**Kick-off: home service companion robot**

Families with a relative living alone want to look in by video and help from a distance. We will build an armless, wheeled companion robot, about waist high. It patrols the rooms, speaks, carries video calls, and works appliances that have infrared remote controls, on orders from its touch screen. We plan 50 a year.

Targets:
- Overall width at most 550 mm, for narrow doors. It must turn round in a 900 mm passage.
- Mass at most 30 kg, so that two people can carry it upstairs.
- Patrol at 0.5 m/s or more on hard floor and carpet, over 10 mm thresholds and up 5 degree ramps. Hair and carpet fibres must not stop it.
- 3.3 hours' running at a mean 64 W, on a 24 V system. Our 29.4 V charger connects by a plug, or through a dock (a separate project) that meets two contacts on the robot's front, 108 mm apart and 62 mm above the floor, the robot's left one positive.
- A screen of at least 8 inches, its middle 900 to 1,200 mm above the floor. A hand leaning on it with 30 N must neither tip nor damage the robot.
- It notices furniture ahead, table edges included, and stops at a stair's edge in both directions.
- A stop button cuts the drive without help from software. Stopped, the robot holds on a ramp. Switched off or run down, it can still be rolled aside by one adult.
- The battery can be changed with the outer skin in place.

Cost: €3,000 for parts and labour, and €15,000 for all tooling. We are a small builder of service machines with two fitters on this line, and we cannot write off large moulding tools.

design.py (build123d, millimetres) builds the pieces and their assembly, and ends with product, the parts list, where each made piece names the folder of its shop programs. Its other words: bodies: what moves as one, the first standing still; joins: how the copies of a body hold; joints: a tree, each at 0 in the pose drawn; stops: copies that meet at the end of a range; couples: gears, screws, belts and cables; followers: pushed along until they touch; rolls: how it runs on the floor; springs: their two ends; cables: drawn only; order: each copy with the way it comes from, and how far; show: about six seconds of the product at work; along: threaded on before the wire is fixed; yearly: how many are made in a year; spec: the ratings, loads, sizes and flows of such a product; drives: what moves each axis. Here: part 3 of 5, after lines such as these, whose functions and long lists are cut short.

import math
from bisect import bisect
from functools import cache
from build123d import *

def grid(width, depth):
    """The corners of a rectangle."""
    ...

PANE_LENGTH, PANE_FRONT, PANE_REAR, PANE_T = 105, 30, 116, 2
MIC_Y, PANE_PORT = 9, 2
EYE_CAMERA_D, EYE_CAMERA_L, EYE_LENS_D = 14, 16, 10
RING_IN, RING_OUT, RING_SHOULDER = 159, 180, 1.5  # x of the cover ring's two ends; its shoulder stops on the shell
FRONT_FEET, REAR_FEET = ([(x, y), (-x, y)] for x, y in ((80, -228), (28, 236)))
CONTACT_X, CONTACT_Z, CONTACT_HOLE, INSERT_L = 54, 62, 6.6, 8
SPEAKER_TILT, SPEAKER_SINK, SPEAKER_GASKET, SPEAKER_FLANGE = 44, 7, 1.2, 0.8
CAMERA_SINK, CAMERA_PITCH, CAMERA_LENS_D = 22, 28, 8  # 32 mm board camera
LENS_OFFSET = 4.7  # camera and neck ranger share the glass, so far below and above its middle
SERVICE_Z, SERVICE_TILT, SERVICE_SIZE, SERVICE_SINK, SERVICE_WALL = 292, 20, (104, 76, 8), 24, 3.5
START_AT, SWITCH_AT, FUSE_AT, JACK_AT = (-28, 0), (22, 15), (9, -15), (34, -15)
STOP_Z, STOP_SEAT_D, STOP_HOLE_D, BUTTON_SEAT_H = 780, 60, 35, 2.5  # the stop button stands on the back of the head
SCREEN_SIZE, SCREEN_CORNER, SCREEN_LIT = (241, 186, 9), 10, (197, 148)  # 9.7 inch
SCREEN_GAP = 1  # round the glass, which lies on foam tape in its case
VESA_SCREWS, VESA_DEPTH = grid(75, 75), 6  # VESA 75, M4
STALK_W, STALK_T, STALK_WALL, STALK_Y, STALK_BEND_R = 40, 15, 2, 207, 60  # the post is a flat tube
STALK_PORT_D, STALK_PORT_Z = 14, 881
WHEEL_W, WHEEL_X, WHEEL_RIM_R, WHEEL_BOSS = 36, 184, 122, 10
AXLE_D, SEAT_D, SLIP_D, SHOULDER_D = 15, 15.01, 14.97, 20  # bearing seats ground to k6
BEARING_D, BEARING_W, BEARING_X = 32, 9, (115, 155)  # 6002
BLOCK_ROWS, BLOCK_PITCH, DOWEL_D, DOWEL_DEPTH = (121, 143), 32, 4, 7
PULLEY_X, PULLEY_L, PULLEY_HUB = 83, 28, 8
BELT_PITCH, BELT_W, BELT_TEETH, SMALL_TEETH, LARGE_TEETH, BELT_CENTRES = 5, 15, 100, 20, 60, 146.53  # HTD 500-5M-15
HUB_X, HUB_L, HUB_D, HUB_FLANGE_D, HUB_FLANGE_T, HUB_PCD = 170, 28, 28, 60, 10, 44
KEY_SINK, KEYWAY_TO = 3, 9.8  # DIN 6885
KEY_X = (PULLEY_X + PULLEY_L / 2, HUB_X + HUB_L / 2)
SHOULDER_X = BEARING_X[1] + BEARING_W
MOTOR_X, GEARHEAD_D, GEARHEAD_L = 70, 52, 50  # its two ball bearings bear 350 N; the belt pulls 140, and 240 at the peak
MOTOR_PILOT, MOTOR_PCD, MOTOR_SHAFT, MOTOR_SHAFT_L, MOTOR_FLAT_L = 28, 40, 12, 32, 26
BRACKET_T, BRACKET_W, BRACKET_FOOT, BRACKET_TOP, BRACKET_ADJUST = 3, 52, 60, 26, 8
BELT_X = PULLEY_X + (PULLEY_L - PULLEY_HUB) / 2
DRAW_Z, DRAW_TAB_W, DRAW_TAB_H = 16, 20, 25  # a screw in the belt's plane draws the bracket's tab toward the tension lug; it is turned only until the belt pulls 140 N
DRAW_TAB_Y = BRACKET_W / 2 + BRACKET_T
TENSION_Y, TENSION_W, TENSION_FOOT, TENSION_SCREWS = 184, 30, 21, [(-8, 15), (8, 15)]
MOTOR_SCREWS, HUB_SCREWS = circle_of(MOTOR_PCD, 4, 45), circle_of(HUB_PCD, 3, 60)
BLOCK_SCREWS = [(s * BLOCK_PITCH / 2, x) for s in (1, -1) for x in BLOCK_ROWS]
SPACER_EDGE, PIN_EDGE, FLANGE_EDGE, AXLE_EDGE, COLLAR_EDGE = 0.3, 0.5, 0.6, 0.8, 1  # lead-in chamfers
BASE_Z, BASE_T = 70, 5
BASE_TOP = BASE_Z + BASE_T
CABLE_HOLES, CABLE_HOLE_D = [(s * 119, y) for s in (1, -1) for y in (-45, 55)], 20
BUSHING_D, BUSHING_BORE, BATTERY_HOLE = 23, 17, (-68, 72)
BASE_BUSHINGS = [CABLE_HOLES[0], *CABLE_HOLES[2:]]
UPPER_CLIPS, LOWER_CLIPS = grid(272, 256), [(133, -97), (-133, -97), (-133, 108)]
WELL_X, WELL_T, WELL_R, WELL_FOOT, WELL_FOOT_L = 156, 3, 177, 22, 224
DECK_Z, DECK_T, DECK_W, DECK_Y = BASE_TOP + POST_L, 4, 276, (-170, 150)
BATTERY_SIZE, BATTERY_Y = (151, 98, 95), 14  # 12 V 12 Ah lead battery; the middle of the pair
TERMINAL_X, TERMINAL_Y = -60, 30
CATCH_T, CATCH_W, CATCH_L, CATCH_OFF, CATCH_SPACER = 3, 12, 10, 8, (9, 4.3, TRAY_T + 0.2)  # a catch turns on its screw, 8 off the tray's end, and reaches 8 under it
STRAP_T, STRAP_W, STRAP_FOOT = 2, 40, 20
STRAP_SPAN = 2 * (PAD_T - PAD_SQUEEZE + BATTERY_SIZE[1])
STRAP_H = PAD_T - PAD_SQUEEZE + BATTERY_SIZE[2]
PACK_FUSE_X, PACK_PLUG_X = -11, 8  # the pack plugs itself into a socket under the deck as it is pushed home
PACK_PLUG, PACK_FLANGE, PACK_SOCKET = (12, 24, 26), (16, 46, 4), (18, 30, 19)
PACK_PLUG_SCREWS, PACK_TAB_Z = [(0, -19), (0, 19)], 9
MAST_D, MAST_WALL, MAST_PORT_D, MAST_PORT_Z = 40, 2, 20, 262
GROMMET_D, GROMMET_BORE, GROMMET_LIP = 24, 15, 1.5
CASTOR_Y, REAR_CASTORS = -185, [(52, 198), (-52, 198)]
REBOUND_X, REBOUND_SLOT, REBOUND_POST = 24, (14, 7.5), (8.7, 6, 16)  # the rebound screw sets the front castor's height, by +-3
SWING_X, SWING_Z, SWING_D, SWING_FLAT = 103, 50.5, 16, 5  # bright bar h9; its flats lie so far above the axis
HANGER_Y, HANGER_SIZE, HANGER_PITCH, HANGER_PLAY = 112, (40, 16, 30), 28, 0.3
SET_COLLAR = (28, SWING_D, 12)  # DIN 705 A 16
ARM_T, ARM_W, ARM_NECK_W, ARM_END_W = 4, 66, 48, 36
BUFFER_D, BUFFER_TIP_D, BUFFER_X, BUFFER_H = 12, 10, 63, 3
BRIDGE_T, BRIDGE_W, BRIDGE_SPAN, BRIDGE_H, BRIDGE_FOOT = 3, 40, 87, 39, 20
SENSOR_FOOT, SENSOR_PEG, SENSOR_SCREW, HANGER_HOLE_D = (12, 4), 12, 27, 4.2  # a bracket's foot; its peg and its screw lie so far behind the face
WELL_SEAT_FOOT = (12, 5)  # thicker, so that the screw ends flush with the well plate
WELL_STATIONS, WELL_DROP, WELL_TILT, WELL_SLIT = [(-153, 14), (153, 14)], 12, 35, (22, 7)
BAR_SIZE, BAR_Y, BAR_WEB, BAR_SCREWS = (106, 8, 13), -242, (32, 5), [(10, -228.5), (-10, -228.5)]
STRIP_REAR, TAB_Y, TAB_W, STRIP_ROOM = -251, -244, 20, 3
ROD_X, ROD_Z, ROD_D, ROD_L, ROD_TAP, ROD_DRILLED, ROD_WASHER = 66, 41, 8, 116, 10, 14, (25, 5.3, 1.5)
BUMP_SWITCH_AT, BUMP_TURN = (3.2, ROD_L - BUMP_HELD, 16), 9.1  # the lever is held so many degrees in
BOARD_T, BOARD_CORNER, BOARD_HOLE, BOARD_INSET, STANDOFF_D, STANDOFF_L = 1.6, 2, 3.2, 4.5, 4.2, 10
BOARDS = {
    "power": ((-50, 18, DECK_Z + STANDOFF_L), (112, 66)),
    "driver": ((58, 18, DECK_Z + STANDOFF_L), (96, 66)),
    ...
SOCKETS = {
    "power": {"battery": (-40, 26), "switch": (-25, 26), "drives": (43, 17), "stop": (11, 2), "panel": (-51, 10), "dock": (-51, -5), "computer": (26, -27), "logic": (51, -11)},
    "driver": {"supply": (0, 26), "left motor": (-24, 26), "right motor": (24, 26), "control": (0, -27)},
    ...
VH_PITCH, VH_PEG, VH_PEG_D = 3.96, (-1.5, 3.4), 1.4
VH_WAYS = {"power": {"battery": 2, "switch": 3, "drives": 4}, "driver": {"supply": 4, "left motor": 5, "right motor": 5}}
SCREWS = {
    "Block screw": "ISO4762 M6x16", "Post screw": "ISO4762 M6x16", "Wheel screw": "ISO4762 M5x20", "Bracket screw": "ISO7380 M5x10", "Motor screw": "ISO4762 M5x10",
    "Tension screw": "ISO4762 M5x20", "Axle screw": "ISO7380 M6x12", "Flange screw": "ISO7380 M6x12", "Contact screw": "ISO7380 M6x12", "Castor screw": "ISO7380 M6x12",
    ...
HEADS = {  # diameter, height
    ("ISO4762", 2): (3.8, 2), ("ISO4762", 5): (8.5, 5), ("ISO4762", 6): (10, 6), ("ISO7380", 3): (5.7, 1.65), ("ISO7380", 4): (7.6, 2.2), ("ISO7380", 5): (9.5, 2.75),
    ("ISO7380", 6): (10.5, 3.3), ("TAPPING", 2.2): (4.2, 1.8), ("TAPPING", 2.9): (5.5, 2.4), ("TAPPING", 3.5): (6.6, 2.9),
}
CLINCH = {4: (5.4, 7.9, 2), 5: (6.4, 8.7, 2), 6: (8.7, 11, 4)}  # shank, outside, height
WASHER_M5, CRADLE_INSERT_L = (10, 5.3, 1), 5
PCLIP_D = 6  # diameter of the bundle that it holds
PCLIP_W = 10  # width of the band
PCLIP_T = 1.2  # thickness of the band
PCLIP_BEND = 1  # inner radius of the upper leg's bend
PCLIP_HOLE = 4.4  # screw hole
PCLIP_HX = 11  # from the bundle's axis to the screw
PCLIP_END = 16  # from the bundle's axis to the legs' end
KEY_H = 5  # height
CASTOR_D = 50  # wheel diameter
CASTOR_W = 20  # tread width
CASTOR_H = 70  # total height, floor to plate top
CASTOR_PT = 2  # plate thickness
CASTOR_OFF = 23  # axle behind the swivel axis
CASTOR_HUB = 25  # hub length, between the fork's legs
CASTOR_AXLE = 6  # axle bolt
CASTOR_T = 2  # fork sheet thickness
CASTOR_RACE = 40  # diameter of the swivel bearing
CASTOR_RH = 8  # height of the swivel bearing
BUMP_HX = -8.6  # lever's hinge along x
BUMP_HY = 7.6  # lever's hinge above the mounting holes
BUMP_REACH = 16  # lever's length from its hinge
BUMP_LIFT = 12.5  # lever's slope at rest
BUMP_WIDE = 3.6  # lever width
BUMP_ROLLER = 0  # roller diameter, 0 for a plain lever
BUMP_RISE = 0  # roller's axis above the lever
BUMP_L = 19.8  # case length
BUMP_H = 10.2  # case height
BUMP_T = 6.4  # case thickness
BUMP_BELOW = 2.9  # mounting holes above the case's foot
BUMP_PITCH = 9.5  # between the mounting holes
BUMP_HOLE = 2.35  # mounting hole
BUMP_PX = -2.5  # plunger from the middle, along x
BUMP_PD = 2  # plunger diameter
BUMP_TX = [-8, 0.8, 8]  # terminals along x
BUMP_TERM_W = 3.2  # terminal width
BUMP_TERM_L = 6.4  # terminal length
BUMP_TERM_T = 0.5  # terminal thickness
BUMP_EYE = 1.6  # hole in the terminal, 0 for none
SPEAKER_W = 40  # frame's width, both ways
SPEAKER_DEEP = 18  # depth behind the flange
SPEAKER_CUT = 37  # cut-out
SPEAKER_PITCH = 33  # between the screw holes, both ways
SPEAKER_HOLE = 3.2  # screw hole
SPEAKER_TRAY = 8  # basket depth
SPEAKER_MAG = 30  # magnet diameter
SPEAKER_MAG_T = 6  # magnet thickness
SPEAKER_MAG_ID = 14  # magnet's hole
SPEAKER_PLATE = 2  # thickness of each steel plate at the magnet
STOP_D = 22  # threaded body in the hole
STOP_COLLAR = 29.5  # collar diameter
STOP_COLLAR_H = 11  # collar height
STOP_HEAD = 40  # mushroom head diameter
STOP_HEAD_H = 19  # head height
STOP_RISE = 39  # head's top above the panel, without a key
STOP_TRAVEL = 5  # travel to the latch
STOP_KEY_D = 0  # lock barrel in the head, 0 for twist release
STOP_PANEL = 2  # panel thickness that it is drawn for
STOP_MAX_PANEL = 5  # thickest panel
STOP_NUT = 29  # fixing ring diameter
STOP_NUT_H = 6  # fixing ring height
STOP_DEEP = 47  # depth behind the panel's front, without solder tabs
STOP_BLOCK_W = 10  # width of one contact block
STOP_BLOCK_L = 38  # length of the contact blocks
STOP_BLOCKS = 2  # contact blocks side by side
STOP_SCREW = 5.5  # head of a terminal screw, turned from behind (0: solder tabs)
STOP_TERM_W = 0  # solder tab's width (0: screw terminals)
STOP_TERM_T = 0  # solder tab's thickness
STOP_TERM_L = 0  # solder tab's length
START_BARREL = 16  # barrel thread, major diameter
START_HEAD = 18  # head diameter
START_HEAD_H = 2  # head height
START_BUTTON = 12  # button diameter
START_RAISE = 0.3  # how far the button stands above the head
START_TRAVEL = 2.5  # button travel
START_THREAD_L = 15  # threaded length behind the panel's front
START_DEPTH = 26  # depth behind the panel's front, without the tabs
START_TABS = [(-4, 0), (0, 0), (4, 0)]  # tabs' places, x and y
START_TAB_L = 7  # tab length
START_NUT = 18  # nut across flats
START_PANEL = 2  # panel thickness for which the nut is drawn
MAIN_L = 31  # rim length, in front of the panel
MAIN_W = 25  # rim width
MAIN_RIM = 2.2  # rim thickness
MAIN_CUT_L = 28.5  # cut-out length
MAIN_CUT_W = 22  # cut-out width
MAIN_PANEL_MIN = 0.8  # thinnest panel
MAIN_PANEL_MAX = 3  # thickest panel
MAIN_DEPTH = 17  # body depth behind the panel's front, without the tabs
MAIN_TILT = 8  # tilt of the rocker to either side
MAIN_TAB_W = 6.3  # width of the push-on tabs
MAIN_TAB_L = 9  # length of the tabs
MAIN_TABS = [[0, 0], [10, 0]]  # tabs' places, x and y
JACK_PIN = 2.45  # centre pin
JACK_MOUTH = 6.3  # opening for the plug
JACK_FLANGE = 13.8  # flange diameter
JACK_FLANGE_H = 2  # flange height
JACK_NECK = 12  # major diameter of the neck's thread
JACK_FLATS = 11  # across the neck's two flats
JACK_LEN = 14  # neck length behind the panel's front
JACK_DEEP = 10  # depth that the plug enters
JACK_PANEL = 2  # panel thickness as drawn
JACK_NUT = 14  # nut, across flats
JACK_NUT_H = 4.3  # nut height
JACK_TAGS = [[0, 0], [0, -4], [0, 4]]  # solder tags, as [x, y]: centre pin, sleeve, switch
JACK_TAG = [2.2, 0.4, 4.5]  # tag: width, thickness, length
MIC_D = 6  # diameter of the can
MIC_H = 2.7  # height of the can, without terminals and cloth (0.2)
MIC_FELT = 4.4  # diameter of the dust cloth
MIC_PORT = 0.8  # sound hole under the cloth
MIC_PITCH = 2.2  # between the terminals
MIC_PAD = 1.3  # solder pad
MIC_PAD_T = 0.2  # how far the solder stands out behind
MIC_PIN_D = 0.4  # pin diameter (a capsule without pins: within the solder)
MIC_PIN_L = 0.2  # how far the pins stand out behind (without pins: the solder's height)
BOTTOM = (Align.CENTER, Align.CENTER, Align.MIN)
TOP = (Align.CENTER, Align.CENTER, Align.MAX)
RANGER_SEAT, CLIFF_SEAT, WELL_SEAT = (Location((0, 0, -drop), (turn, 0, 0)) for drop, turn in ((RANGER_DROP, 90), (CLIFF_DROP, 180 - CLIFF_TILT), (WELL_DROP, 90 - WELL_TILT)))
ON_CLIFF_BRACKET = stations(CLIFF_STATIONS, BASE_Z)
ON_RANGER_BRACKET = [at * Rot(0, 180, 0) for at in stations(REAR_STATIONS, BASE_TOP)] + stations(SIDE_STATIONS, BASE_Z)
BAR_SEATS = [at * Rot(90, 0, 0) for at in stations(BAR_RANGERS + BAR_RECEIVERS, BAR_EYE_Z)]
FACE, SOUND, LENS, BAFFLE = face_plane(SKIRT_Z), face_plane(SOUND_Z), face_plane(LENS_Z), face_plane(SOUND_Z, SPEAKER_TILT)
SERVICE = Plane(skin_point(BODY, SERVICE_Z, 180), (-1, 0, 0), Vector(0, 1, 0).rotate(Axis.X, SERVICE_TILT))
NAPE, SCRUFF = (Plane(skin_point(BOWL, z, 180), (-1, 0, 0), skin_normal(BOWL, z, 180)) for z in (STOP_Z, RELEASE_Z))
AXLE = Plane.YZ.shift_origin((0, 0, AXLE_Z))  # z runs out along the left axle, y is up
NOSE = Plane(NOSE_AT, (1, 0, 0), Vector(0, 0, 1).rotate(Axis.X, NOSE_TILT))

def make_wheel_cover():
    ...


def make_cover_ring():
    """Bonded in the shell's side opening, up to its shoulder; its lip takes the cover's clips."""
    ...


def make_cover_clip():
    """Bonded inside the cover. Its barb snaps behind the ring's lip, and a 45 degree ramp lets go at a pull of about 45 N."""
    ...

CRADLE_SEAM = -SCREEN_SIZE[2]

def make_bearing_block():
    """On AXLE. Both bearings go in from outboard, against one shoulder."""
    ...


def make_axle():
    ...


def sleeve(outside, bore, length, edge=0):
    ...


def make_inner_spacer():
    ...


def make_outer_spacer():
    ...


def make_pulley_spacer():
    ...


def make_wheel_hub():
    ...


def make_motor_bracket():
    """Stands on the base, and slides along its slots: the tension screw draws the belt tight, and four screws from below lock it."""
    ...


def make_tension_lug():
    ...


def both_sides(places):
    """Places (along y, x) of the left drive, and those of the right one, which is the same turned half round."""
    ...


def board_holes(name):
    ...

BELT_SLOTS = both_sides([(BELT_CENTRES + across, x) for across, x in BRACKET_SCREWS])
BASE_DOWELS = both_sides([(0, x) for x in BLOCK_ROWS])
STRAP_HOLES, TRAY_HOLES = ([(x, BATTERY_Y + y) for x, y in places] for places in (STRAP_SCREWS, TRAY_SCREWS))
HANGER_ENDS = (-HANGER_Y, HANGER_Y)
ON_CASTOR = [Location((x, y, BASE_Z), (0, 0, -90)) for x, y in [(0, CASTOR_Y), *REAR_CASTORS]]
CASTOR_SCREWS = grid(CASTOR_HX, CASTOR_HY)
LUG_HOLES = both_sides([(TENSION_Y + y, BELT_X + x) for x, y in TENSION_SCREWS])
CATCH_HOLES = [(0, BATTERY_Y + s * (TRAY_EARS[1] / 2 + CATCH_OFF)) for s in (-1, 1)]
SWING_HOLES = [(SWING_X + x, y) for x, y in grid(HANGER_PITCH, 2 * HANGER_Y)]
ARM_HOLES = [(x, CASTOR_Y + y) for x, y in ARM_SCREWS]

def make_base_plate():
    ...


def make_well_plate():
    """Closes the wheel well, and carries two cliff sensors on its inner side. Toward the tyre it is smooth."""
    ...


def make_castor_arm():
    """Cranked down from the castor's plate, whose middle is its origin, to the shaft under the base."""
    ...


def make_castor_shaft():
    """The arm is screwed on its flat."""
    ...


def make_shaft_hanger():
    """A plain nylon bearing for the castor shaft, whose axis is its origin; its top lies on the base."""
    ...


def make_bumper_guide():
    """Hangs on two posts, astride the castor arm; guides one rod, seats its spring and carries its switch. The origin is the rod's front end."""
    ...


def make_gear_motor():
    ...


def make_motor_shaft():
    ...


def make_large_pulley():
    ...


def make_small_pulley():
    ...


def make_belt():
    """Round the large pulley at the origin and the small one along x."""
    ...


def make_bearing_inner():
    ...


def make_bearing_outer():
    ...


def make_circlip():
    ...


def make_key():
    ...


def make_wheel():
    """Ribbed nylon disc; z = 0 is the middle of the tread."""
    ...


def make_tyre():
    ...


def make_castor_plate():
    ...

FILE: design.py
def make_castor_fork():
    top, axle = -CASTOR_PT - CASTOR_RH, CASTOR_D / 2 - CASTOR_H
    with BuildPart() as fork:
        with BuildSketch(Plane.YZ):  # bent sheet: a crown and two legs
            with Locations((0, top - CASTOR_H)):
                RectangleRounded(CASTOR_HUB + 2 * CASTOR_T, 2 * CASTOR_H, 2.5 * CASTOR_T)
                RectangleRounded(CASTOR_HUB, 2 * CASTOR_H - 2 * CASTOR_T, 1.5 * CASTOR_T, mode=Mode.SUBTRACT)
        extrude(amount=2 * CASTOR_D, both=True)
        with BuildSketch(Plane.XZ):  # outline from the side
            with Locations((-CASTOR_OFF, axle)):
                Circle(1.3 * CASTOR_AXLE)
            with Locations((0, top - CASTOR_RH / 2)):
                Rectangle(CASTOR_RACE, CASTOR_RH)
            make_hull()
        extrude(amount=CASTOR_D, both=True, mode=Mode.INTERSECT)
        with Locations((0, 0, top)):  # lower ball race
            Cone(CASTOR_RACE / 2, 0.46 * CASTOR_RACE, 0.5 * CASTOR_RH, align=(Align.CENTER, Align.CENTER, Align.MIN))
        with Locations((0, 0, top)):
            Cylinder(CASTOR_AXLE / 2 + 1.1, 3 * CASTOR_RH, mode=Mode.SUBTRACT)
        with Locations(Location((-CASTOR_OFF, 0, axle), (90, 0, 0))):
            Cylinder(CASTOR_AXLE / 2, CASTOR_HUB + 2 * CASTOR_T + 1.6 * CASTOR_AXLE)
        for side in (-1, 1):  # bolt head and nut
            with BuildSketch(Plane((-CASTOR_OFF, side * (CASTOR_HUB / 2 + CASTOR_T), axle), (1, 0, 0), (0, side, 0))):
                RegularPolygon(0.8 * CASTOR_AXLE, 6, major_radius=False)
            extrude(amount=0.65 * CASTOR_AXLE)
    return fork.part


def make_castor_wheel():
    with BuildPart() as wheel:
        with Locations(Location((-CASTOR_OFF, 0, CASTOR_D / 2 - CASTOR_H), (90, 0, 0))):
            Cylinder(CASTOR_D / 2, CASTOR_W)
        fillet(wheel.edges().filter_by(GeomType.CIRCLE), 0.16 * CASTOR_W)
        for side in (-1, 1):
            with Locations(Location((-CASTOR_OFF, side * CASTOR_W / 2, CASTOR_D / 2 - CASTOR_H), (90, 0, 0))):
                Cylinder(0.38 * CASTOR_D, 0.06 * CASTOR_W, mode=Mode.SUBTRACT)  # the rim lies in from the tread
                Cylinder(0.33 * CASTOR_D, 0.6 * CASTOR_W, mode=Mode.SUBTRACT)
        with Locations(Location((-CASTOR_OFF, 0, CASTOR_D / 2 - CASTOR_H), (90, 0, 0))):
            Cylinder(0.9 * CASTOR_AXLE + 2, CASTOR_HUB - 0.4)
            Cylinder(CASTOR_AXLE / 2 + 0.1, 2 * CASTOR_HUB, mode=Mode.SUBTRACT)
    return wheel.part


def make_battery():
    with BuildPart() as battery:
        Box(*BATTERY_SIZE, align=BOTTOM)
        fillet(battery.edges(), 2)
        with Locations([(TERMINAL_X, s * TERMINAL_Y, BATTERY_SIZE[2]) for s in (1, -1)]):
            Box(0.8, 6.3, 4, align=BOTTOM)
            with Locations((4, 0, 4)):
                Box(8.8, 6.3, 0.8)  # 6.3 mm push-on tabs
    return battery.part


def make_pack_fuse():
    with BuildPart() as holder:
        Box(16, 40, 12, align=BOTTOM)
        fillet(holder.edges().filter_by(Axis.Z), 2)
        with Locations((-12, -12, 5), (-12, 12, 5)):
            Box(8, 6.3, 0.8)  # 6.3 mm push-on tabs
    return holder.part


def connector_half(size):
    """A body on a flange, whose back is on z = 0."""
    with BuildPart() as half:
        Box(*PACK_FLANGE, align=BOTTOM)
        fillet(half.edges().filter_by(Axis.Z), 3)
        Box(*size, align=BOTTOM)
        with Locations(PACK_PLUG_SCREWS):
            Hole(1.7)
    return half.part


def make_pack_plug():
    with BuildPart() as plug:
        add(connector_half(PACK_PLUG))
        chamfer(plug.edges().group_by(Axis.Z)[-1], 2)
        with Locations((-4.5, 0, PACK_TAB_Z)):
            Box(0.8, PACK_PLUG[1] + 16, 6.3)  # 6.3 mm push-on tabs
    return plug.part


def make_pack_socket():
    width, length, height = PACK_SOCKET
    with BuildPart() as shroud:
        add(connector_half(PACK_SOCKET))
        with Locations((0, 0, height)):
            Box(PACK_PLUG[0] + 0.4, PACK_PLUG[1] + 0.4, height - 5, align=TOP, mode=Mode.SUBTRACT)
        chamfer(shroud.faces().sort_by(Axis.Z)[-1].inner_wires()[0].edges(), 1.5)
        with Locations([(-width / 2 - 4, s * length / 4, PACK_TAB_Z) for s in (1, -1)]):
            Box(8, 6.3, 0.8)  # 6.3 mm push-on tabs
    return shroud.part


def make_screen():
    with BuildPart() as case:
        with BuildSketch():
            RectangleRounded(*SCREEN_SIZE[:2], SCREEN_CORNER)
        extrude(amount=CRADLE_SEAM)
        Box(SCREEN_LIT[0] + 2 * SCREEN_GAP, SCREEN_LIT[1] + 2 * SCREEN_GAP, 2, align=TOP, mode=Mode.SUBTRACT)
        with Locations([(x, y, CRADLE_SEAM) for x, y in VESA_SCREWS]):
            Cylinder(2, VESA_DEPTH, align=BOTTOM, mode=Mode.SUBTRACT)
    return case.part


def make_screen_panel():
    with BuildPart() as panel:
        Box(*SCREEN_LIT, 2, align=TOP)
    return panel.part


def bare_board(name):
    with BuildPart() as board:
        with BuildSketch():
            RectangleRounded(*BOARDS[name][1], BOARD_CORNER)
            with Locations(board_holes(name)):
                Circle(BOARD_HOLE / 2, mode=Mode.SUBTRACT)
            for plug, ways in VH_WAYS.get(name, {}).items():
                with Locations(Vector(SOCKETS[name][plug]) + VH_PEG - (VH_PITCH * (ways - 1) / 2, 0)):
                    Circle(VH_PEG_D / 2, mode=Mode.SUBTRACT)
        extrude(amount=BOARD_T)
    return board.part


def make_power_board():
    return bare_board("power")


def make_driver_board():
    return bare_board("driver")


def make_controller_board():
    return bare_board("controller")


def make_head_board():
    return bare_board("head")


def make_computer():
    with BuildPart() as computer:
        add(bare_board("computer"))
        with Locations((0, -6, BOARD_T)):
            Box(58, 44, 5, align=BOTTOM)
            with GridLocations(7, 0, 9, 1):
                Box(2, 44, 18, align=BOTTOM)  # heat sink
        with Locations([(x, y, BOARD_T) for x, y in SOCKETS["computer"].values()]):
            Box(10, 5, 6, align=BOTTOM)
    return computer.part


def make_radio():
    with BuildPart() as radio:
        Box(46, 20, 8, align=BOTTOM)
        with Locations((0, 14, 5)):
            Box(8, 10, 5)
            Cylinder(3.5, 84, rotation=(0, 90, 0))  # dipole aerial
    return radio.part


def make_speaker_frame():
    a, b = SPEAKER_CUT / 2 - 1.5, min(SPEAKER_MAG / 2 + 3, SPEAKER_CUT / 2 - 2)
    with BuildPart() as frame:
        with BuildSketch(Plane.XZ):  # 0.8 mm sheet, pressed to a bowl
            with BuildLine():
                Polyline((0, -SPEAKER_TRAY), (b, -SPEAKER_TRAY), (a + 0.9, 0), (a + 0.9, 0.8), (a, 0.8), (b - 0.9, -SPEAKER_TRAY + 0.8), (0, -SPEAKER_TRAY + 0.8), close=True)
            make_face()
        revolve(axis=Axis.Z)
        with PolarLocations((a + b) / 2, 4):
            with Locations((0, 0, -SPEAKER_TRAY * 0.48)):
                Box(12, SPEAKER_CUT * 0.42, SPEAKER_TRAY * 0.5, mode=Mode.SUBTRACT)  # windows behind the cone
        with BuildSketch():
            with BuildSketch(mode=Mode.PRIVATE) as rounds:
                Circle(SPEAKER_W / 2)
                with GridLocations(SPEAKER_PITCH, SPEAKER_PITCH, 2, 2):
                    Circle(SPEAKER_HOLE)
            make_hull(rounds.sketch.edges())
            Circle(a, mode=Mode.SUBTRACT)
            with GridLocations(SPEAKER_PITCH, SPEAKER_PITCH, 2, 2):
                Circle(SPEAKER_HOLE / 2, mode=Mode.SUBTRACT)
        extrude(amount=0.8)
        with Locations((0, 0, -SPEAKER_TRAY), (0, 0, -SPEAKER_TRAY - SPEAKER_PLATE - SPEAKER_MAG_T)):
            Cylinder(SPEAKER_MAG / 2 - 1, SPEAKER_PLATE, align=(Align.CENTER, Align.CENTER, Align.MAX))
        with Locations((0, 0, -SPEAKER_TRAY)):
            Cylinder(SPEAKER_MAG_ID / 2 - 2, SPEAKER_DEEP - SPEAKER_TRAY, align=(Align.CENTER, Align.CENTER, Align.MAX))  # the pole
    return frame.part


def make_speaker_magnet():
    with BuildPart() as magnet:
        with Locations((0, 0, -SPEAKER_TRAY - SPEAKER_PLATE)):
            Cylinder(SPEAKER_MAG / 2, SPEAKER_MAG_T, align=(Align.CENTER, Align.CENTER, Align.MAX))
            Cylinder(SPEAKER_MAG_ID / 2, SPEAKER_MAG_T, align=(Align.CENTER, Align.CENTER, Align.MAX), mode=Mode.SUBTRACT)
        chamfer(magnet.edges().filter_by(GeomType.CIRCLE), 0.5)
    return magnet.part

def make_speaker_cone():
    a, c, low, roll = SPEAKER_CUT / 2 - 1.5, SPEAKER_MAG_ID / 2 - 1.4, -SPEAKER_TRAY + 2.5, 0.08 * SPEAKER_W
    with BuildPart() as cone:
        with BuildSketch(Plane.XZ):  # edge, half-round roll, cone and dust cap: one curve drawn twice, 0.4 mm apart
            with BuildLine():
                for z in (0.8, 1.2):
                    Line((a + 1.5, z), (a - 0.5, z))
                    ThreePointArc((a - 0.5, z), (a - 0.5 - roll / 2, z + 0.35 * roll), (a - 0.5 - roll, z))
                    Line((a - 0.5 - roll, z), (c, low + z))
                    ThreePointArc((c, low + z), (c / 2, low + z + 0.26 * c), (0, low + z + 0.35 * c))
                Line((a + 1.5, 0.8), (a + 1.5, 1.2))
                Line((0, low + 0.35 * c + 0.8), (0, low + 0.35 * c + 1.2))
            make_face()
        revolve(axis=Axis.Z)
        with BuildSketch(Plane.XY.offset(0.8)):  # the card ring that holds the edge down
            Circle(SPEAKER_W / 2 - 0.5)
            Circle(a + 0.5, mode=Mode.SUBTRACT)
            with GridLocations(SPEAKER_PITCH, SPEAKER_PITCH, 2, 2):
                Circle(SPEAKER_HOLE, mode=Mode.SUBTRACT)
        extrude(amount=1.2)
    return cone.part


def make_speaker_terminals():
    inner = SPEAKER_MAG / 2 - 0.9
    long = min(SPEAKER_CUT / 2 - 0.8, SPEAKER_MAG / 2 + 8) - inner  # so that the tags pass the cut-out
    with BuildPart() as terminals:
        with Locations((0, -inner, -SPEAKER_TRAY)):
            Box(10, 2.8, 1, align=(Align.CENTER, Align.MAX, Align.MAX))  # fibre board under the bowl's floor
        with Locations((-3, -inner, -SPEAKER_TRAY - 1), (3, -inner, -SPEAKER_TRAY - 1)):
            Box(2.4, long, 0.5, align=(Align.CENTER, Align.MAX, Align.MAX))
    return terminals.part


def make_mic_can():
    with BuildPart() as can:
        Cylinder(MIC_D / 2, MIC_H, align=(Align.CENTER, Align.CENTER, Align.MIN))
        fillet(can.edges().group_by(Axis.Z)[-1], 0.25)
        fillet(can.edges().group_by(Axis.Z)[0], 0.15)  # the edge is rolled over the board
        Cylinder(MIC_D / 2 - 0.6, 0.2, align=(Align.CENTER, Align.CENTER, Align.MIN), mode=Mode.SUBTRACT)
        with Locations((0, 0, 0.2)):
            Cylinder(MIC_D / 2 - 0.2, MIC_H - 0.4, align=(Align.CENTER, Align.CENTER, Align.MIN), mode=Mode.SUBTRACT)
        with Locations((0, 0, MIC_H)):
            Cylinder(MIC_PORT / 2, 1, mode=Mode.SUBTRACT)
    return can.part


def make_mic_cloth():
    with BuildPart() as cloth:
        with Locations((0, 0, MIC_H)):
            Cylinder(MIC_FELT / 2, 0.2, align=(Align.CENTER, Align.CENTER, Align.MIN))
    return cloth.part


def make_mic_board():
    with BuildPart() as board:
        with Locations((0, 0, 0.2)):
            Cylinder(MIC_D / 2 - 0.2, 0.4, align=(Align.CENTER, Align.CENTER, Align.MIN))
    return board.part


def make_mic_terminals():
    with BuildPart() as terminals:
        with Locations((-MIC_PITCH / 2, 0, 0.2), (MIC_PITCH / 2, 0, 0.2)):
            Cylinder(MIC_PAD / 2, MIC_PAD_T + 0.2, align=(Align.CENTER, Align.CENTER, Align.MAX))
            Cylinder(MIC_PIN_D / 2, MIC_PIN_L + 0.2, align=(Align.CENTER, Align.CENTER, Align.MAX))
        with Locations((MIC_PITCH / 2, 0, 0.2)):  # the track that joins ground to the can
            Box(MIC_D / 2 - 0.6 - MIC_PITCH / 2, MIC_PAD / 2, 0.05, align=(Align.MIN, Align.CENTER, Align.MAX))
    return terminals.part


def make_camera():
    """The board's front is on z = 0; M8 lens."""
    with BuildPart() as camera:
        Box(32, 32, BOARD_T, align=TOP)
        Box(10, 5, 6, align=TOP)
        Box(10, 10, 8, align=BOTTOM)
        Cylinder(CAMERA_LENS_D / 2, CAMERA_SINK - 1.5, align=BOTTOM)
        with Locations(grid(CAMERA_PITCH, CAMERA_PITCH)):
            Hole(1.2)
    return camera.part


def make_eye_camera():
    """Its shoulder is on z = 0, and the lens stands in the dome."""
    with BuildPart() as camera:
        Cylinder(EYE_CAMERA_D / 2, EYE_CAMERA_L, align=TOP)
        Cylinder(EYE_LENS_D / 2, 6, align=BOTTOM)
        chamfer(camera.edges().sort_by(Axis.Z)[-1], 0.5)
    return camera.part


def make_barrel(d, length):
    """A round sensor, capsule or glass, whose face is on z = 0."""
    with BuildPart() as barrel:
        Cylinder(d / 2, length, align=TOP)
        chamfer(barrel.edges().filter_by(GeomType.CIRCLE), 0.2)
    return barrel.part


def make_bump_case():
    top = BUMP_H - BUMP_BELOW
    with BuildPart() as case:
        with Locations((0, top - BUMP_H / 2, BUMP_T / 2)):
            Box(BUMP_L, BUMP_H, BUMP_T)
        chamfer(case.edges().filter_by(Axis.Z), 0.4)
        with Locations((-BUMP_PITCH / 2, 0, BUMP_T / 2), (BUMP_PITCH / 2, 0, BUMP_T / 2)):
            Cylinder(BUMP_HOLE / 2, BUMP_T, mode=Mode.SUBTRACT)
        with Locations((BUMP_PX, top - 1.4, BUMP_T / 2)):
            Box(BUMP_PD + 0.9, 2.8, BUMP_PD + 0.1, mode=Mode.SUBTRACT)  # the plunger's guide
        with Locations((BUMP_HX, BUMP_HY, BUMP_T / 2)):
            Cylinder(0.65, BUMP_WIDE + 0.2, mode=Mode.SUBTRACT)  # groove for the lever's hinge
        with BuildSketch(Plane.XY.offset(BUMP_T - 1.2)):
            with Locations((0, top - BUMP_H / 2)):
                Rectangle(BUMP_L, BUMP_H)
                Rectangle(BUMP_L - 0.4, BUMP_H - 0.4, mode=Mode.SUBTRACT)
        extrude(amount=0.15, mode=Mode.SUBTRACT)  # joint of case and cover
    return case.part


def make_bump_lever():
    under = (BUMP_PX - BUMP_HX) * math.tan(math.radians(BUMP_LIFT)) + BUMP_HY  # the lever's height over the plunger
    foot = BUMP_H - BUMP_BELOW - 1
    with BuildPart() as lever:
        with Locations(Location((BUMP_HX, BUMP_HY, BUMP_T / 2), (0, 0, BUMP_LIFT))):
            Cylinder(0.6, BUMP_WIDE)  # rolled end, the hinge
            with Locations((BUMP_REACH / 2, 0, 0)):
                Box(BUMP_REACH, 0.3, BUMP_WIDE)
            if BUMP_ROLLER:
                with Locations((BUMP_REACH, BUMP_RISE / 2 + 0.3, BUMP_WIDE / 2 - 0.15), (BUMP_REACH, BUMP_RISE / 2 + 0.3, 0.15 - BUMP_WIDE / 2)):
                    Box(2, BUMP_RISE + 0.9, 0.3)  # ears
                with Locations((BUMP_REACH, BUMP_RISE, 0)):
                    Cylinder(BUMP_ROLLER / 2, BUMP_WIDE - 0.6)
                    Cylinder(0.6, BUMP_WIDE + 0.4)
        with Locations(Location((BUMP_PX, (under - 0.1 + foot) / 2, BUMP_T / 2), (90, 0, 0))):
            Cylinder(BUMP_PD / 2, under - 0.1 - foot)  # the plunger, which follows the lever
    return lever.part


def make_bump_terminals():
    with BuildPart() as tabs:
        with Locations(*[(x, -BUMP_BELOW - BUMP_TERM_L / 2, BUMP_T / 2) for x in BUMP_TX]):
            Box(BUMP_TERM_T, BUMP_TERM_L, BUMP_TERM_W)
        if BUMP_EYE:
            with Locations(*[Location((x, -BUMP_BELOW - BUMP_TERM_L + 2.2, BUMP_T / 2), (0, 90, 0)) for x in BUMP_TX]):
                Cylinder(BUMP_EYE / 2, 2, mode=Mode.SUBTRACT)
    return tabs.part


def make_stop_body():
    with BuildPart() as body:
        Cylinder(STOP_COLLAR / 2, STOP_COLLAR_H, align=(Align.CENTER, Align.CENTER, Align.MIN))
        fillet(body.edges().group_by(Axis.Z)[-1], 1.2)
        Cylinder(STOP_D / 2, STOP_MAX_PANEL + STOP_NUT_H + 2, rotation=(180, 0, 0), align=(Align.CENTER, Align.CENTER, Align.MIN))
        with Locations((0, 0, STOP_COLLAR_H)):
            Cylinder(0.41 * STOP_D + 0.15, 2 * STOP_TRAVEL + 2, mode=Mode.SUBTRACT)  # the head's stem slides here
    return body.part


def make_stop_head():
    with BuildPart() as head:
        with Locations((0, 0, STOP_RISE - STOP_HEAD_H / 2)):
            Cylinder(STOP_HEAD / 2, STOP_HEAD_H)
        fillet(head.edges().group_by(Axis.Z)[-1], 0.5 * STOP_HEAD_H)
        fillet(head.edges().group_by(Axis.Z)[0], 1.5)
        with Locations((0, 0, STOP_COLLAR_H - 0.8)):
            Cylinder(0.41 * STOP_D, STOP_RISE - STOP_COLLAR_H - 2, align=(Align.CENTER, Align.CENTER, Align.MIN))
        if STOP_KEY_D:
            with Locations((0, 0, STOP_RISE - 1)):
                Cylinder(STOP_KEY_D / 2, 5, align=(Align.CENTER, Align.CENTER, Align.MIN))
            with Locations((0, 0, STOP_RISE + 4)):
                Box(2, 0.55 * STOP_KEY_D, 6, mode=Mode.SUBTRACT)  # keyway
        else:
            with BuildSketch(Plane.XY.offset(STOP_RISE)):  # arrows that show the way to turn
                for a in (0, 120, 240):
                    SlotArc(CenterArc((0, 0), 0.19 * STOP_HEAD, a, 60), 0.035 * STOP_HEAD)
                    with Locations(Location((0.19 * STOP_HEAD * math.cos(math.radians(a)), 0.19 * STOP_HEAD * math.sin(math.radians(a)), 0), (0, 0, a + 30))):
                        RegularPolygon(0.07 * STOP_HEAD, 3)
            extrude(amount=-0.7, mode=Mode.SUBTRACT)
    return head.part


def make_stop_nut():
    with BuildPart() as nut:
        with Locations((0, 0, -STOP_PANEL - STOP_NUT_H / 2)):
            Cylinder(STOP_NUT / 2, STOP_NUT_H)
            with PolarLocations(STOP_NUT / 2, 12):
                Cylinder(0.05 * STOP_NUT, STOP_NUT_H, mode=Mode.SUBTRACT)
            Cylinder(STOP_D / 2, STOP_NUT_H, mode=Mode.SUBTRACT)
    return nut.part


def make_stop_contacts():
    top = -STOP_MAX_PANEL - STOP_NUT_H - 2
    with BuildPart() as contacts:
        with Locations((0, 0, top - 3)):
            Box(STOP_COLLAR, STOP_COLLAR, 6)  # coupling on the body's end
        fillet(contacts.edges().filter_by(Axis.Z), 2)
        with Locations((0, 0, (top - 6 - STOP_DEEP) / 2)):
            with GridLocations(STOP_BLOCK_W, 0, STOP_BLOCKS, 1):
                Box(STOP_BLOCK_W - 0.3, STOP_BLOCK_L, STOP_DEEP + top - 6)
        if STOP_SCREW:
            with GridLocations(STOP_BLOCK_W, STOP_BLOCK_L, STOP_BLOCKS, 2):
                with Locations((0, 0, 8 - STOP_DEEP)):
                    Box(4.5, 12, 4.5, mode=Mode.SUBTRACT)  # the wire goes in at the block's end
            with GridLocations(STOP_BLOCK_W, STOP_BLOCK_L - 10, STOP_BLOCKS, 2):
                with Locations((0, 0, -STOP_DEEP)):
                    Cylinder(STOP_SCREW / 2 + 0.5, 6, mode=Mode.SUBTRACT)
                with Locations((0, 0, 2.2 - STOP_DEEP)):
                    Cylinder(STOP_SCREW / 2, 2.4)  # terminal screw, sunk
                with Locations((0, 0, 1 - STOP_DEEP)):
                    Box(STOP_SCREW, 1, 1.6, mode=Mode.SUBTRACT)
        else:
            with Locations((0, 0, -STOP_DEEP - STOP_TERM_L / 2)):
                with GridLocations(STOP_BLOCK_W, STOP_BLOCK_L - 1.6 * STOP_TERM_W, STOP_BLOCKS, 2):
                    Box(STOP_TERM_W, STOP_TERM_T, STOP_TERM_L)
    return contacts.part


def make_start_body():
    with BuildPart() as body:
        Cylinder(START_HEAD / 2, START_HEAD_H, align=BOTTOM)
        chamfer(body.edges().sort_by(Axis.Z)[-1], 0.8)
        Cylinder(START_BARREL / 2, START_THREAD_L, align=TOP)
        Cylinder(START_BARREL / 2 - 1, START_DEPTH, align=TOP)  # plastic switch block
        with Locations(START_TABS):
            Box(0.5, 2.8, START_DEPTH + START_TAB_L, align=TOP)
        with Locations((0, 0, START_HEAD_H - 2.6 - START_TRAVEL)):
            Cylinder(START_BUTTON / 2 + 0.1, 9, align=BOTTOM, mode=Mode.SUBTRACT)
    return body.part


def make_start_button():
    with BuildPart() as button:
        with Locations((0, 0, START_HEAD_H - 2.5)):
            Cylinder(START_BUTTON / 2, 2.5 + START_RAISE, align=BOTTOM)
        fillet(button.edges().sort_by(Axis.Z)[-1], 0.25)
    return button.part


def make_start_nut():
    with BuildPart() as nut:
        with BuildSketch(Plane.XY.offset(-START_PANEL)):
            RegularPolygon(START_NUT / 2, 6, major_radius=False)
            Circle(START_BARREL / 2 + 0.04, mode=Mode.SUBTRACT)
        extrude(amount=-3)
    return nut.part


def hex_nut(flats, bore, height):
    with BuildPart() as nut:
        with BuildSketch():
            RegularPolygon(flats / 2, 6, major_radius=False)
            Circle(bore / 2, mode=Mode.SUBTRACT)
        extrude(amount=height)
    return nut.part


def make_main_housing():
    with BuildPart() as housing:
        with Locations((0, 0, MAIN_RIM / 2)):
            Box(MAIN_L, MAIN_W, MAIN_RIM)
        fillet(housing.edges().filter_by(Axis.Z), 1)
        chamfer(housing.faces().sort_by(Axis.Z)[-1].edges(), 0.5)
        with Locations((0, 0, -MAIN_DEPTH / 2)):
            Box(MAIN_CUT_L - 0.3, MAIN_CUT_W - 0.3, MAIN_DEPTH)
        with BuildSketch(Plane.XZ):  # snap wedges at both ends; their slopes take every panel thickness
            end = MAIN_CUT_L / 2 - 0.2
            Polygon((end, -MAIN_PANEL_MIN), (end + 0.75, -MAIN_PANEL_MAX - 0.4), (end, -MAIN_DEPTH * 0.65), align=None)
            mirror(about=Plane.YZ)
        extrude(amount=MAIN_CUT_W * 0.22, both=True)
        with Locations((0, 0, -2.5 - MAIN_L / 10)):  # well for the rocker
            Box(MAIN_CUT_L - 2.3, MAIN_CUT_W - 1.7, MAIN_L, align=(Align.CENTER, Align.CENTER, Align.MIN), mode=Mode.SUBTRACT)
        with Locations(Location((0, 0, MAIN_RIM / 2), (90, 0, 0))):
            Cylinder(0.65, MAIN_CUT_W - 0.8, mode=Mode.SUBTRACT)  # the rocker's pivots snap in here
        with Locations(*[(x, y, -MAIN_DEPTH - MAIN_TAB_L / 2) for x, y in MAIN_TABS]):
            Box(0.8, MAIN_TAB_W, MAIN_TAB_L)
        with Locations(*[Location((x, y, -MAIN_DEPTH - MAIN_TAB_L * 0.6), (0, 90, 0)) for x, y in MAIN_TABS]):
            Cylinder(MAIN_TAB_W / 7, 2, mode=Mode.SUBTRACT)
    return housing.part


def make_main_rocker():
    r, slope = MAIN_CUT_L / 2 - 1.3, math.tan(math.radians(MAIN_TILT))
    top = MAIN_RIM / 2 + 0.3  # height of the V's bottom above the pivot
    with BuildPart() as level:
        with BuildSketch(Plane.XZ):
            Circle(r)
            Polygon((0, top), (r, top + r * slope), (r, -2), (-r, -2), (-r, top + r * slope), align=None, mode=Mode.INTERSECT)
        extrude(amount=MAIN_CUT_W / 2 - 1, both=True)
        with Locations(Location((0, 0, 0), (90, 0, 0))):
            Cylinder(0.6, MAIN_CUT_W - 0.9)
        with BuildSketch(Plane(Location((0.55 * r, 0, top + 0.55 * r * slope), (0, -MAIN_TILT, 0)))):
            Rectangle(r * 0.4, 0.6)  # I: on
        extrude(amount=-0.2, mode=Mode.SUBTRACT)
        with BuildSketch(Plane(Location((-0.55 * r, 0, top + 0.55 * r * slope), (0, MAIN_TILT, 0)))):
            Circle(r * 0.2)  # O: off
            Circle(r * 0.2 - 0.5, mode=Mode.SUBTRACT)
        extrude(amount=-0.2, mode=Mode.SUBTRACT)
    with BuildPart() as rocker:  # drawn off, its O end pressed
        with Locations(Location((0, 0, MAIN_RIM / 2), (0, -MAIN_TILT, 0))):
            add(level.part)
    return rocker.part


def make_fuse_holder():
    with BuildPart() as holder:
        Cylinder(9.5, 3, align=BOTTOM)
        Cylinder(7, 12, align=BOTTOM)
        Cylinder(7.5, 14, align=TOP)
        Cylinder(6, 34, align=TOP)
        with GridLocations(0, 8, 1, 2):
            Box(6.3, 0.8, 41, align=TOP)
    return holder.part


def make_jack_body():
    with BuildPart() as body:
        Cylinder(JACK_NECK / 2, JACK_LEN, align=(Align.CENTER, Align.CENTER, Align.MAX))
        Box(JACK_NECK, JACK_FLATS, 2 * JACK_LEN, mode=Mode.INTERSECT)  # two flats keep it from turning
        Cylinder(JACK_FLANGE / 2, JACK_FLANGE_H, align=(Align.CENTER, Align.CENTER, Align.MIN))
        chamfer(body.edges().group_by(Axis.Z)[-1], 0.5)
        with Locations((0, 0, JACK_FLANGE_H)):
            Cylinder(JACK_MOUTH / 2, JACK_DEEP, align=(Align.CENTER, Align.CENTER, Align.MAX), mode=Mode.SUBTRACT)
    return body.part


def make_jack_metal():
    wide, thick, long = JACK_TAG
    with BuildPart() as metal:
        with Locations((0, 0, JACK_FLANGE_H - JACK_DEEP)):
            Cylinder(JACK_PIN / 2, JACK_DEEP - 1, align=(Align.CENTER, Align.CENTER, Align.MIN))
        fillet(metal.edges().group_by(Axis.Z)[-1], 0.3 * JACK_PIN)
        for x, y in JACK_TAGS:
            with Locations((x, y, -JACK_LEN - long / 2)):
                Box(wide, thick, long)
            with Locations(Location((x, y, -JACK_LEN - 0.65 * long), (90, 0, 0))):
                Cylinder(0.28 * wide, 2, mode=Mode.SUBTRACT)  # wire eye
    return metal.part


def make_jack_nut():
    with BuildPart() as nut:
        with BuildSketch(Plane.XY.offset(-JACK_PANEL)):
            RegularPolygon(JACK_NUT / 2, 6, major_radius=False, rotation=30)
            Circle(JACK_NECK / 2 + 0.02, mode=Mode.SUBTRACT)
        extrude(amount=-JACK_NUT_H)
    return nut.part


def make_bushing(panel):
    """A nylon snap bushing with four fingers; the panel's top is on z = 0."""
    bore, neck = BUSHING_BORE / 2, CABLE_HOLE_D / 2 - 0.1
    with BuildPart() as bushing:
        with BuildSketch(Plane.XZ):
            Polygon((bore, 0.7), (bore, -panel - 4), (neck - 0.4, -panel - 4), (neck + 0.5, -panel - 0.6), (neck, -panel - 0.1), (neck, 0), (BUSHING_D / 2, 0), (BUSHING_D / 2, 1.5), (bore + 0.8, 1.5), align=None)
        revolve(axis=Axis.Z)
        with PolarLocations(neck, 4):
            Box(4, 2, panel + 4, align=TOP, mode=Mode.SUBTRACT)
    return bushing.part


def make_grommet():
    """As it lies, bent round the mast's wall; the origin is on the mast's axis."""
    outside, inside = MAST_D / 2, MAST_D / 2 - MAST_WALL
    with BuildPart() as grommet:
        for d, far, near in ((GROMMET_D, outside + GROMMET_LIP, outside), (MAST_PORT_D, outside, inside), (GROMMET_D, inside, inside - GROMMET_LIP)):
            add(Pos(0, 0, -d) * sleeve(2 * far, 2 * near, 2 * d) & Rot(90, 0, 0) * sleeve(d, GROMMET_BORE, MAST_D))
    return grommet.part


def make_post_grommet():
    """The wall's outer face is on z = 0."""
    with BuildPart() as grommet:
        Cylinder(STALK_PORT_D / 2, STALK_WALL, align=TOP)
        with Locations((0, 0, 0), (0, 0, -STALK_WALL - GROMMET_LIP)):
            Cylinder(STALK_PORT_D / 2 + 2, GROMMET_LIP, align=BOTTOM)
        Hole(STALK_PORT_D / 2 - 1.5)
    return grommet.part


def make_cable_clip():
    r, b = PCLIP_D / 2 + PCLIP_T / 2, PCLIP_BEND + PCLIP_T / 2  # to the middle of the band: the loop, the upper leg's bend
    zl, zu = r + PCLIP_T / 2, 1.5 * PCLIP_T + 0.2
    fall = math.asin((zl - zu - b) / (r + b))
    xb = (r + b) * math.cos(fall)
    deg = math.degrees(fall)
    with BuildPart() as band:
        with BuildLine(Plane.XZ) as path:
            Line((PCLIP_END, PCLIP_T / 2), (0, PCLIP_T / 2))
            CenterArc((0, zl), r, -90, -270 - deg)
            CenterArc((xb, zu + b), b, 180 - deg, 90 + deg)
            Line((xb, zu), (PCLIP_END, zu))
        with BuildSketch(Plane(origin=(PCLIP_END, 0, PCLIP_T / 2), x_dir=(0, 1, 0), z_dir=(-1, 0, 0))):
            Rectangle(PCLIP_W, PCLIP_T)
        sweep(path=path.line)
        with Locations((PCLIP_HX, 0)):
            Cylinder(PCLIP_HOLE / 2, 10, mode=Mode.SUBTRACT)
        fillet(band.edges().filter_by(Axis.Z).group_by(Axis.X)[-1], 0.4 * PCLIP_W)  # the legs' rounded ends
    return band.part


def make_clinch_nut(d):
    shank, outside, height = CLINCH[d]
    with BuildPart() as nut:
        Cylinder(outside / 2, height, align=BOTTOM)
        Cylinder(shank / 2, 0.9, align=TOP)
        Hole(d / 2)
    return nut.part


def make_insert(d, length=INSERT_L):
    with BuildPart() as insert:
        Cylinder((d + 1) / 2, length, align=TOP)
        Hole(d / 2)
    return insert.part


def make_buffer():
    with BuildPart() as buffer:
        Cone(BUFFER_TIP_D / 2, BUFFER_D / 2, BUFFER_H, align=TOP)
    return buffer.part


def make_dowel():
    with BuildPart() as dowel:
        Cylinder(DOWEL_D / 2, 10, align=BOTTOM)
        chamfer(dowel.edges().filter_by(GeomType.CIRCLE), 0.4)
    return dowel.part


def make_set_collar():
    with BuildPart() as collar:
        add(sleeve(*SET_COLLAR, PIN_EDGE))
        with Locations(Location((0, 0, SET_COLLAR[2] / 2), (0, 90, 0))):
            Cylinder(3, SET_COLLAR[0], align=BOTTOM, mode=Mode.SUBTRACT)  # M6
    return collar.part


@cache
def make_screw(name):
    """The screw of that name in SCREWS: its head bears on z = 0, and a set screw's top lies there."""
    standard, size = SCREWS[name].split()
    d, length = map(float, size.lstrip("M").split("x"))
    head_d, head_h = HEADS.get((standard, d), (d, 0))
    with BuildPart() as screw:
        if head_h:
            Cylinder(head_d / 2, head_h, align=BOTTOM)
            fillet(screw.edges().sort_by(Axis.Z)[-1], head_h * (0.1 if standard == "ISO4762" else 0.75))
        Cylinder(d / 2, length, align=TOP)
        chamfer(screw.edges().sort_by(Axis.Z)[0], d * (0.35 if standard == "TAPPING" else 0.1))
        with BuildSketch(Plane.XY.offset(head_h)):
            RegularPolygon(d * (0.4 if standard == "ISO4762" else 0.27), 6, major_radius=False)
        extrude(amount=-0.4 * d, mode=Mode.SUBTRACT)
    return screw.part


# ================================================================ Places
HALF_TURNS = [Location(), Rot(0, 0, 180)]  # the right drive is the left one, turned half round
FLIP = Rot(180, 0, 0)
ON_AXLE = [turn * AXLE.location for turn in HALF_TURNS]
ON_MOTOR = [axle * Pos(BELT_CENTRES, 0, MOTOR_X) for axle in ON_AXLE]
ON_COVER = [axle * Pos(0, 0, RING_OUT) for axle in ON_AXLE]
ON_LARGE_PULLEY = [axle * Pos(0, 0, PULLEY_X + PULLEY_L) * FLIP for axle in ON_AXLE]
ON_SMALL_PULLEY = [motor * Pos(0, 0, PULLEY_X - PULLEY_HUB - MOTOR_X) for motor in ON_MOTOR]
ON_LUG = [turn * Pos(BELT_X, TENSION_Y, BASE_TOP) for turn in HALF_TURNS]
ON_DRAW = [turn * Location((BELT_X, 0, BASE_TOP + DRAW_Z), (-90, 0, 0)) for turn in HALF_TURNS]
ON_AXLE_END = [axle * end for axle in ON_AXLE for end in (Pos(0, 0, PULLEY_X) * FLIP, Pos(0, 0, HUB_X + HUB_L))]
ON_REBOUND = Pos(REBOUND_X, CASTOR_Y, BASE_TOP + BRIDGE_H + BRIDGE_T)
ON_REAR_CASTOR_SCREW = [at * Pos(x, y, -CASTOR_PT) * FLIP for at in ON_CASTOR[1:] for x, y in CASTOR_SCREWS]
ON_SWING = Plane((SWING_X, 0, SWING_Z), (0, 0, 1), (0, 1, 0)).location
ON_SET_COLLAR = [Plane((SWING_X, s * (HANGER_Y - HANGER_SIZE[1] / 2 - 0.1), SWING_Z), (0, 0, -1), (0, -s, 0)).location for s in (-1, 1)]
ON_ROD = [Pos(s * ROD_X, TAB_Y, ROD_Z) for s in (1, -1)]
ON_ROD_END = [rod * Location((0, ROD_L, 0), (-90, 0, 0)) for rod in ON_ROD]
ON_BUMP_SWITCH = [rod * Plane(BUMP_SWITCH_AT, (0, 0, -1), (1, 0, 0)).location for rod in ON_ROD]
ON_BUMP_LEVER = [at * Location((BUMP_HX, BUMP_HY), -BUMP_TURN) * Pos(-BUMP_HX, -BUMP_HY) for at in ON_BUMP_SWITCH]
ON_BATTERY = [Pos(0, BATTERY_Y + s * BATTERY_SIZE[1] / 2, BASE_Z) for s in (-1, 1)]
ON_PAD = [at * Pos(0, 0, STRAP_H) * FLIP for at in ON_BATTERY] + [Location((0, BATTERY_Y + s * STRAP_SPAN / 2, BASE_Z + 40), (90 * s, 0, 0)) for s in (-1, 1)]
ON_PACK_FUSE, ON_PACK_PLUG = (Pos(x, BATTERY_Y, BASE_Z + STRAP_H + STRAP_T) for x in (PACK_FUSE_X, PACK_PLUG_X))
ON_PACK_SOCKET = Pos(PACK_PLUG_X, BATTERY_Y, DECK_Z) * FLIP
ON_CATCH = [Location((x, y, BASE_Z - CATCH_SPACER[2]), (0, 0, -90 if y > BATTERY_Y else 90)) for x, y in CATCH_HOLES]
ON_CABLE_CLIP = [Location((x, y, BASE_TOP), (0, 0, 180 * (x < 0))) for x, y in UPPER_CLIPS] + [Location((x, y, BASE_Z), (0, 0, 180 * (x > 0))) * FLIP for x, y in LOWER_CLIPS]
ON_WELL_BRACKET = [axle * Pos(s * along, up, WELL_X - WELL_T) for along, up in WELL_STATIONS for s, axle in zip((1, -1), ON_AXLE)]
ON_RANGER = BAR_SEATS[:2] + [at * RANGER_SEAT for at in ON_RANGER_BRACKET]
ON_RECEIVER = BAR_SEATS[2:]
ON_CLIFF = [at * CLIFF_SEAT for at in ON_CLIFF_BRACKET] + [at * WELL_SEAT for at in ON_WELL_BRACKET]
ON_SENSOR_SCREW = [at * Pos(0, SENSOR_SCREW, z) for places, z in ((ON_CLIFF_BRACKET, 0), (ON_WELL_BRACKET, SENSOR_FOOT[1] - WELL_SEAT_FOOT[1]), (ON_RANGER_BRACKET, 0)) for at in places] + [Pos(x, y, BASE_Z) for x, y in BAR_SCREWS]
ON_BODY_FOOT = [Pos(x, y, BASE_TOP) * FLIP for x, y in FRONT_FEET + REAR_FEET]
ON_START, ON_SWITCH, ON_FUSE, ON_JACK = (SERVICE.location * Pos(*at, -SERVICE_SINK) for at in (START_AT, SWITCH_AT, FUSE_AT, JACK_AT))
ON_STOP, ON_RELEASE = (place.offset(BUTTON_SEAT_H).location for place in (NAPE, SCRUFF))
ON_SPEAKER = BAFFLE.offset(-SPEAKER_SINK - SPEAKER_GASKET - SPEAKER_FLANGE).location
ON_CAMERA = LENS.location * Pos(0, -LENS_OFFSET, -CAMERA_SINK)
ON_NECK_RANGER = LENS.location * Pos(0, LENS_OFFSET, -1.4)  # it sees from level to 57 degrees up: table edges, and all that could meet head or screen
ON_MICROPHONE = NOSE.location * Pos(0, MIC_Y, -PANE_T - MIC_H - 0.3)
ON_STALK_PORT = Location((0, STALK_Y - STALK_T / 2, STALK_PORT_Z), (90, 0, 0))
SPRING_FOOT, SPRING_TOP = ((0, CASTOR_Y, z) for z in (BASE_Z + ARM_T, BASE_TOP + BRIDGE_H))


def set_screws(hub, length, *seats):
    """Two set screws a quarter turn apart, whose tips bear at those radii."""
    return [hub * Rot(0, 0, a) * Location((r + length, 0, PULLEY_HUB / 2), (0, 90, 0)) for a, r in zip((0, 90), seats)]


if __name__ == "__main__":
    block, axle, hub, key, circlip, wheel, tyre = make_bearing_block(), make_axle(), make_wheel_hub(), make_key(), make_circlip(), make_wheel(), make_tyre()
    motor, shaft, bracket, large_pulley, small_pulley, belt = make_gear_motor(), make_motor_shaft(), make_motor_bracket(), make_large_pulley(), make_small_pulley(), make_belt()
    well, ring, cover, clip, guide = make_well_plate(), make_cover_ring(), make_wheel_cover(), make_cover_clip(), make_bumper_guide()
    assembly = Compound(children=[
        Pos(0, 0, BASE_Z) * make_base_plate(),  # Base plate-1
        *[Pos(x, y, BASE_TOP) * make_clinch_nut(6) for x, y in TRAY_HOLES],  # Base nut
        *[at * make_cable_clip() for at in ON_CABLE_CLIP],  # Cable clip
        *[at * Pos(PCLIP_HX, 0, 2 * PCLIP_T + 0.2) * make_screw("Clip screw") for at in ON_CABLE_CLIP],  # Clip screw
        *[Pos(x, y, BASE_TOP) * make_bushing(BASE_T) for x, y in BASE_BUSHINGS],  # Base bushing
        *[Pos(x, y, BASE_Z) * make_dowel() for x, y in BASE_DOWELS],  # Dowel
        *[at * block for at in ON_AXLE],  # Bearing block
        *[Pos(x, y, BASE_Z) * FLIP * make_screw("Block screw") for x, y in both_sides(BLOCK_SCREWS)],  # Block screw
        *[at * axle for at in ON_AXLE],  # Axle
        *[at * Pos(0, 0, x) * make_bearing_inner() for at in ON_AXLE for x in BEARING_X],  # Bearing inner ring
        *[at * Pos(0, 0, x) * make_bearing_outer() for at in ON_AXLE for x in BEARING_X],  # Bearing outer ring
        *[at * Pos(0, 0, BEARING_X[0] + BEARING_W) * make_inner_spacer() for at in ON_AXLE],  # Inner spacer
        *[at * Pos(0, 0, BEARING_X[0] + BEARING_W) * make_outer_spacer() for at in ON_AXLE],  # Outer spacer
        *[at * Pos(0, 0, PULLEY_X + PULLEY_L) * make_pulley_spacer() for at in ON_AXLE],  # Pulley spacer
        *[at * Pos(0, 0, SHOULDER_X) * circlip for at in ON_AXLE],  # Circlip

        *[at * Location((AXLE_D / 2 - KEY_SINK, 0, x), (0, 90, 0)) * key for at in ON_AXLE for x in KEY_X],  # Key
        *[at * large_pulley for at in ON_LARGE_PULLEY],  # Large pulley
        *[p * make_screw("Large set screw") for at in ON_LARGE_PULLEY for p in set_screws(at, 12, AXLE_D / 2 - KEY_SINK + KEY_H, SLIP_D / 2)],  # Large set screw
        *[at * sleeve(25, 6.4, 1.5) for at in ON_AXLE_END],  # End washer
        *[at * Pos(0, 0, 1.5) * make_screw("Axle screw") for at in ON_AXLE_END],  # Axle screw
        *[at * Pos(0, 0, HUB_X) * hub for at in ON_AXLE],  # Wheel hub
        *[at * Pos(0, 0, WHEEL_X) * wheel for at in ON_AXLE],  # Wheel
        *[at * Pos(0, 0, WHEEL_X) * tyre for at in ON_AXLE],  # Tyre
        *[at * Pos(x, y, HUB_X + HUB_FLANGE_T + WHEEL_BOSS) * make_screw("Wheel screw") for at in ON_AXLE for x, y in HUB_SCREWS],  # Wheel screw
        *[turn * Pos(MOTOR_X, BELT_CENTRES, BASE_TOP) * bracket for turn in HALF_TURNS],  # Motor bracket
        *[Pos(x, y, BASE_TOP + BRACKET_T) * make_clinch_nut(5) for x, y in BELT_SLOTS],  # Bracket nut
        *[Pos(x, y, BASE_Z) * FLIP * make_screw("Bracket screw") for x, y in BELT_SLOTS],  # Bracket screw
        *[at * motor for at in ON_MOTOR],  # Gear motor
        *[at * shaft for at in ON_MOTOR],  # Motor shaft
        *[at * Pos(x, y, BRACKET_T) * make_screw("Motor screw") for at in ON_MOTOR for x, y in MOTOR_SCREWS],  # Motor screw
        *[at * small_pulley for at in ON_SMALL_PULLEY],  # Small pulley
        *[p * make_screw("Small set screw") for at in ON_SMALL_PULLEY for p in set_screws(at, 6, MOTOR_SHAFT / 2 - 1, MOTOR_SHAFT / 2)],  # Small set screw
        *[at * make_tension_lug() for at in ON_LUG],  # Tension lug
        *[Pos(x, y, BASE_TOP + BRACKET_T) * make_screw("Lug screw") for x, y in LUG_HOLES],  # Lug screw
        *[at * Pos(0, 0, BELT_CENTRES + DRAW_TAB_Y) * FLIP * make_clinch_nut(5) for at in ON_DRAW],  # Tension nut
        *[at * Pos(0, 0, TENSION_Y + BRACKET_T) * make_screw("Tension screw") for at in ON_DRAW],  # Tension screw
        *[at * Pos(0, 0, BELT_X) * belt for at in ON_AXLE],  # Belt
        *[at * make_castor_plate() for at in ON_CASTOR],  # Castor plate
        *[at * make_castor_fork() for at in ON_CASTOR],  # Castor fork
        *[at * make_castor_wheel() for at in ON_CASTOR],  # Castor roller
        *[ON_CASTOR[0] * Pos(x, y, -CASTOR_PT) * FLIP * make_screw("Castor screw") for x, y in CASTOR_SCREWS],  # Castor screw
        *[at * sleeve(*WASHER_M5) for at in ON_REAR_CASTOR_SCREW],  # Rear castor washer
        *[at * Pos(0, 0, WASHER_M5[2]) * make_screw("Rear castor screw") for at in ON_REAR_CASTOR_SCREW],  # Rear castor screw
        Pos(0, CASTOR_Y, BASE_Z) * make_castor_arm(),  # Castor arm-1
        *[ON_CASTOR[0] * Pos(x, y, ARM_T) * make_clinch_nut(6) for x, y in CASTOR_SCREWS],  # Arm nut
        *[Pos(x, y, SWING_Z + SWING_FLAT + ARM_T) * make_screw("Arm screw") for x, y in ARM_HOLES],  # Arm screw
        ON_SWING * make_castor_shaft(),  # Castor shaft-1
        *[Pos(SWING_X, y, SWING_Z) * make_shaft_hanger() for y in HANGER_ENDS],  # Shaft hanger
        *[Pos(x, y, BASE_Z - HANGER_SIZE[2]) * FLIP * make_screw("Swing screw") for x, y in SWING_HOLES],  # Swing screw
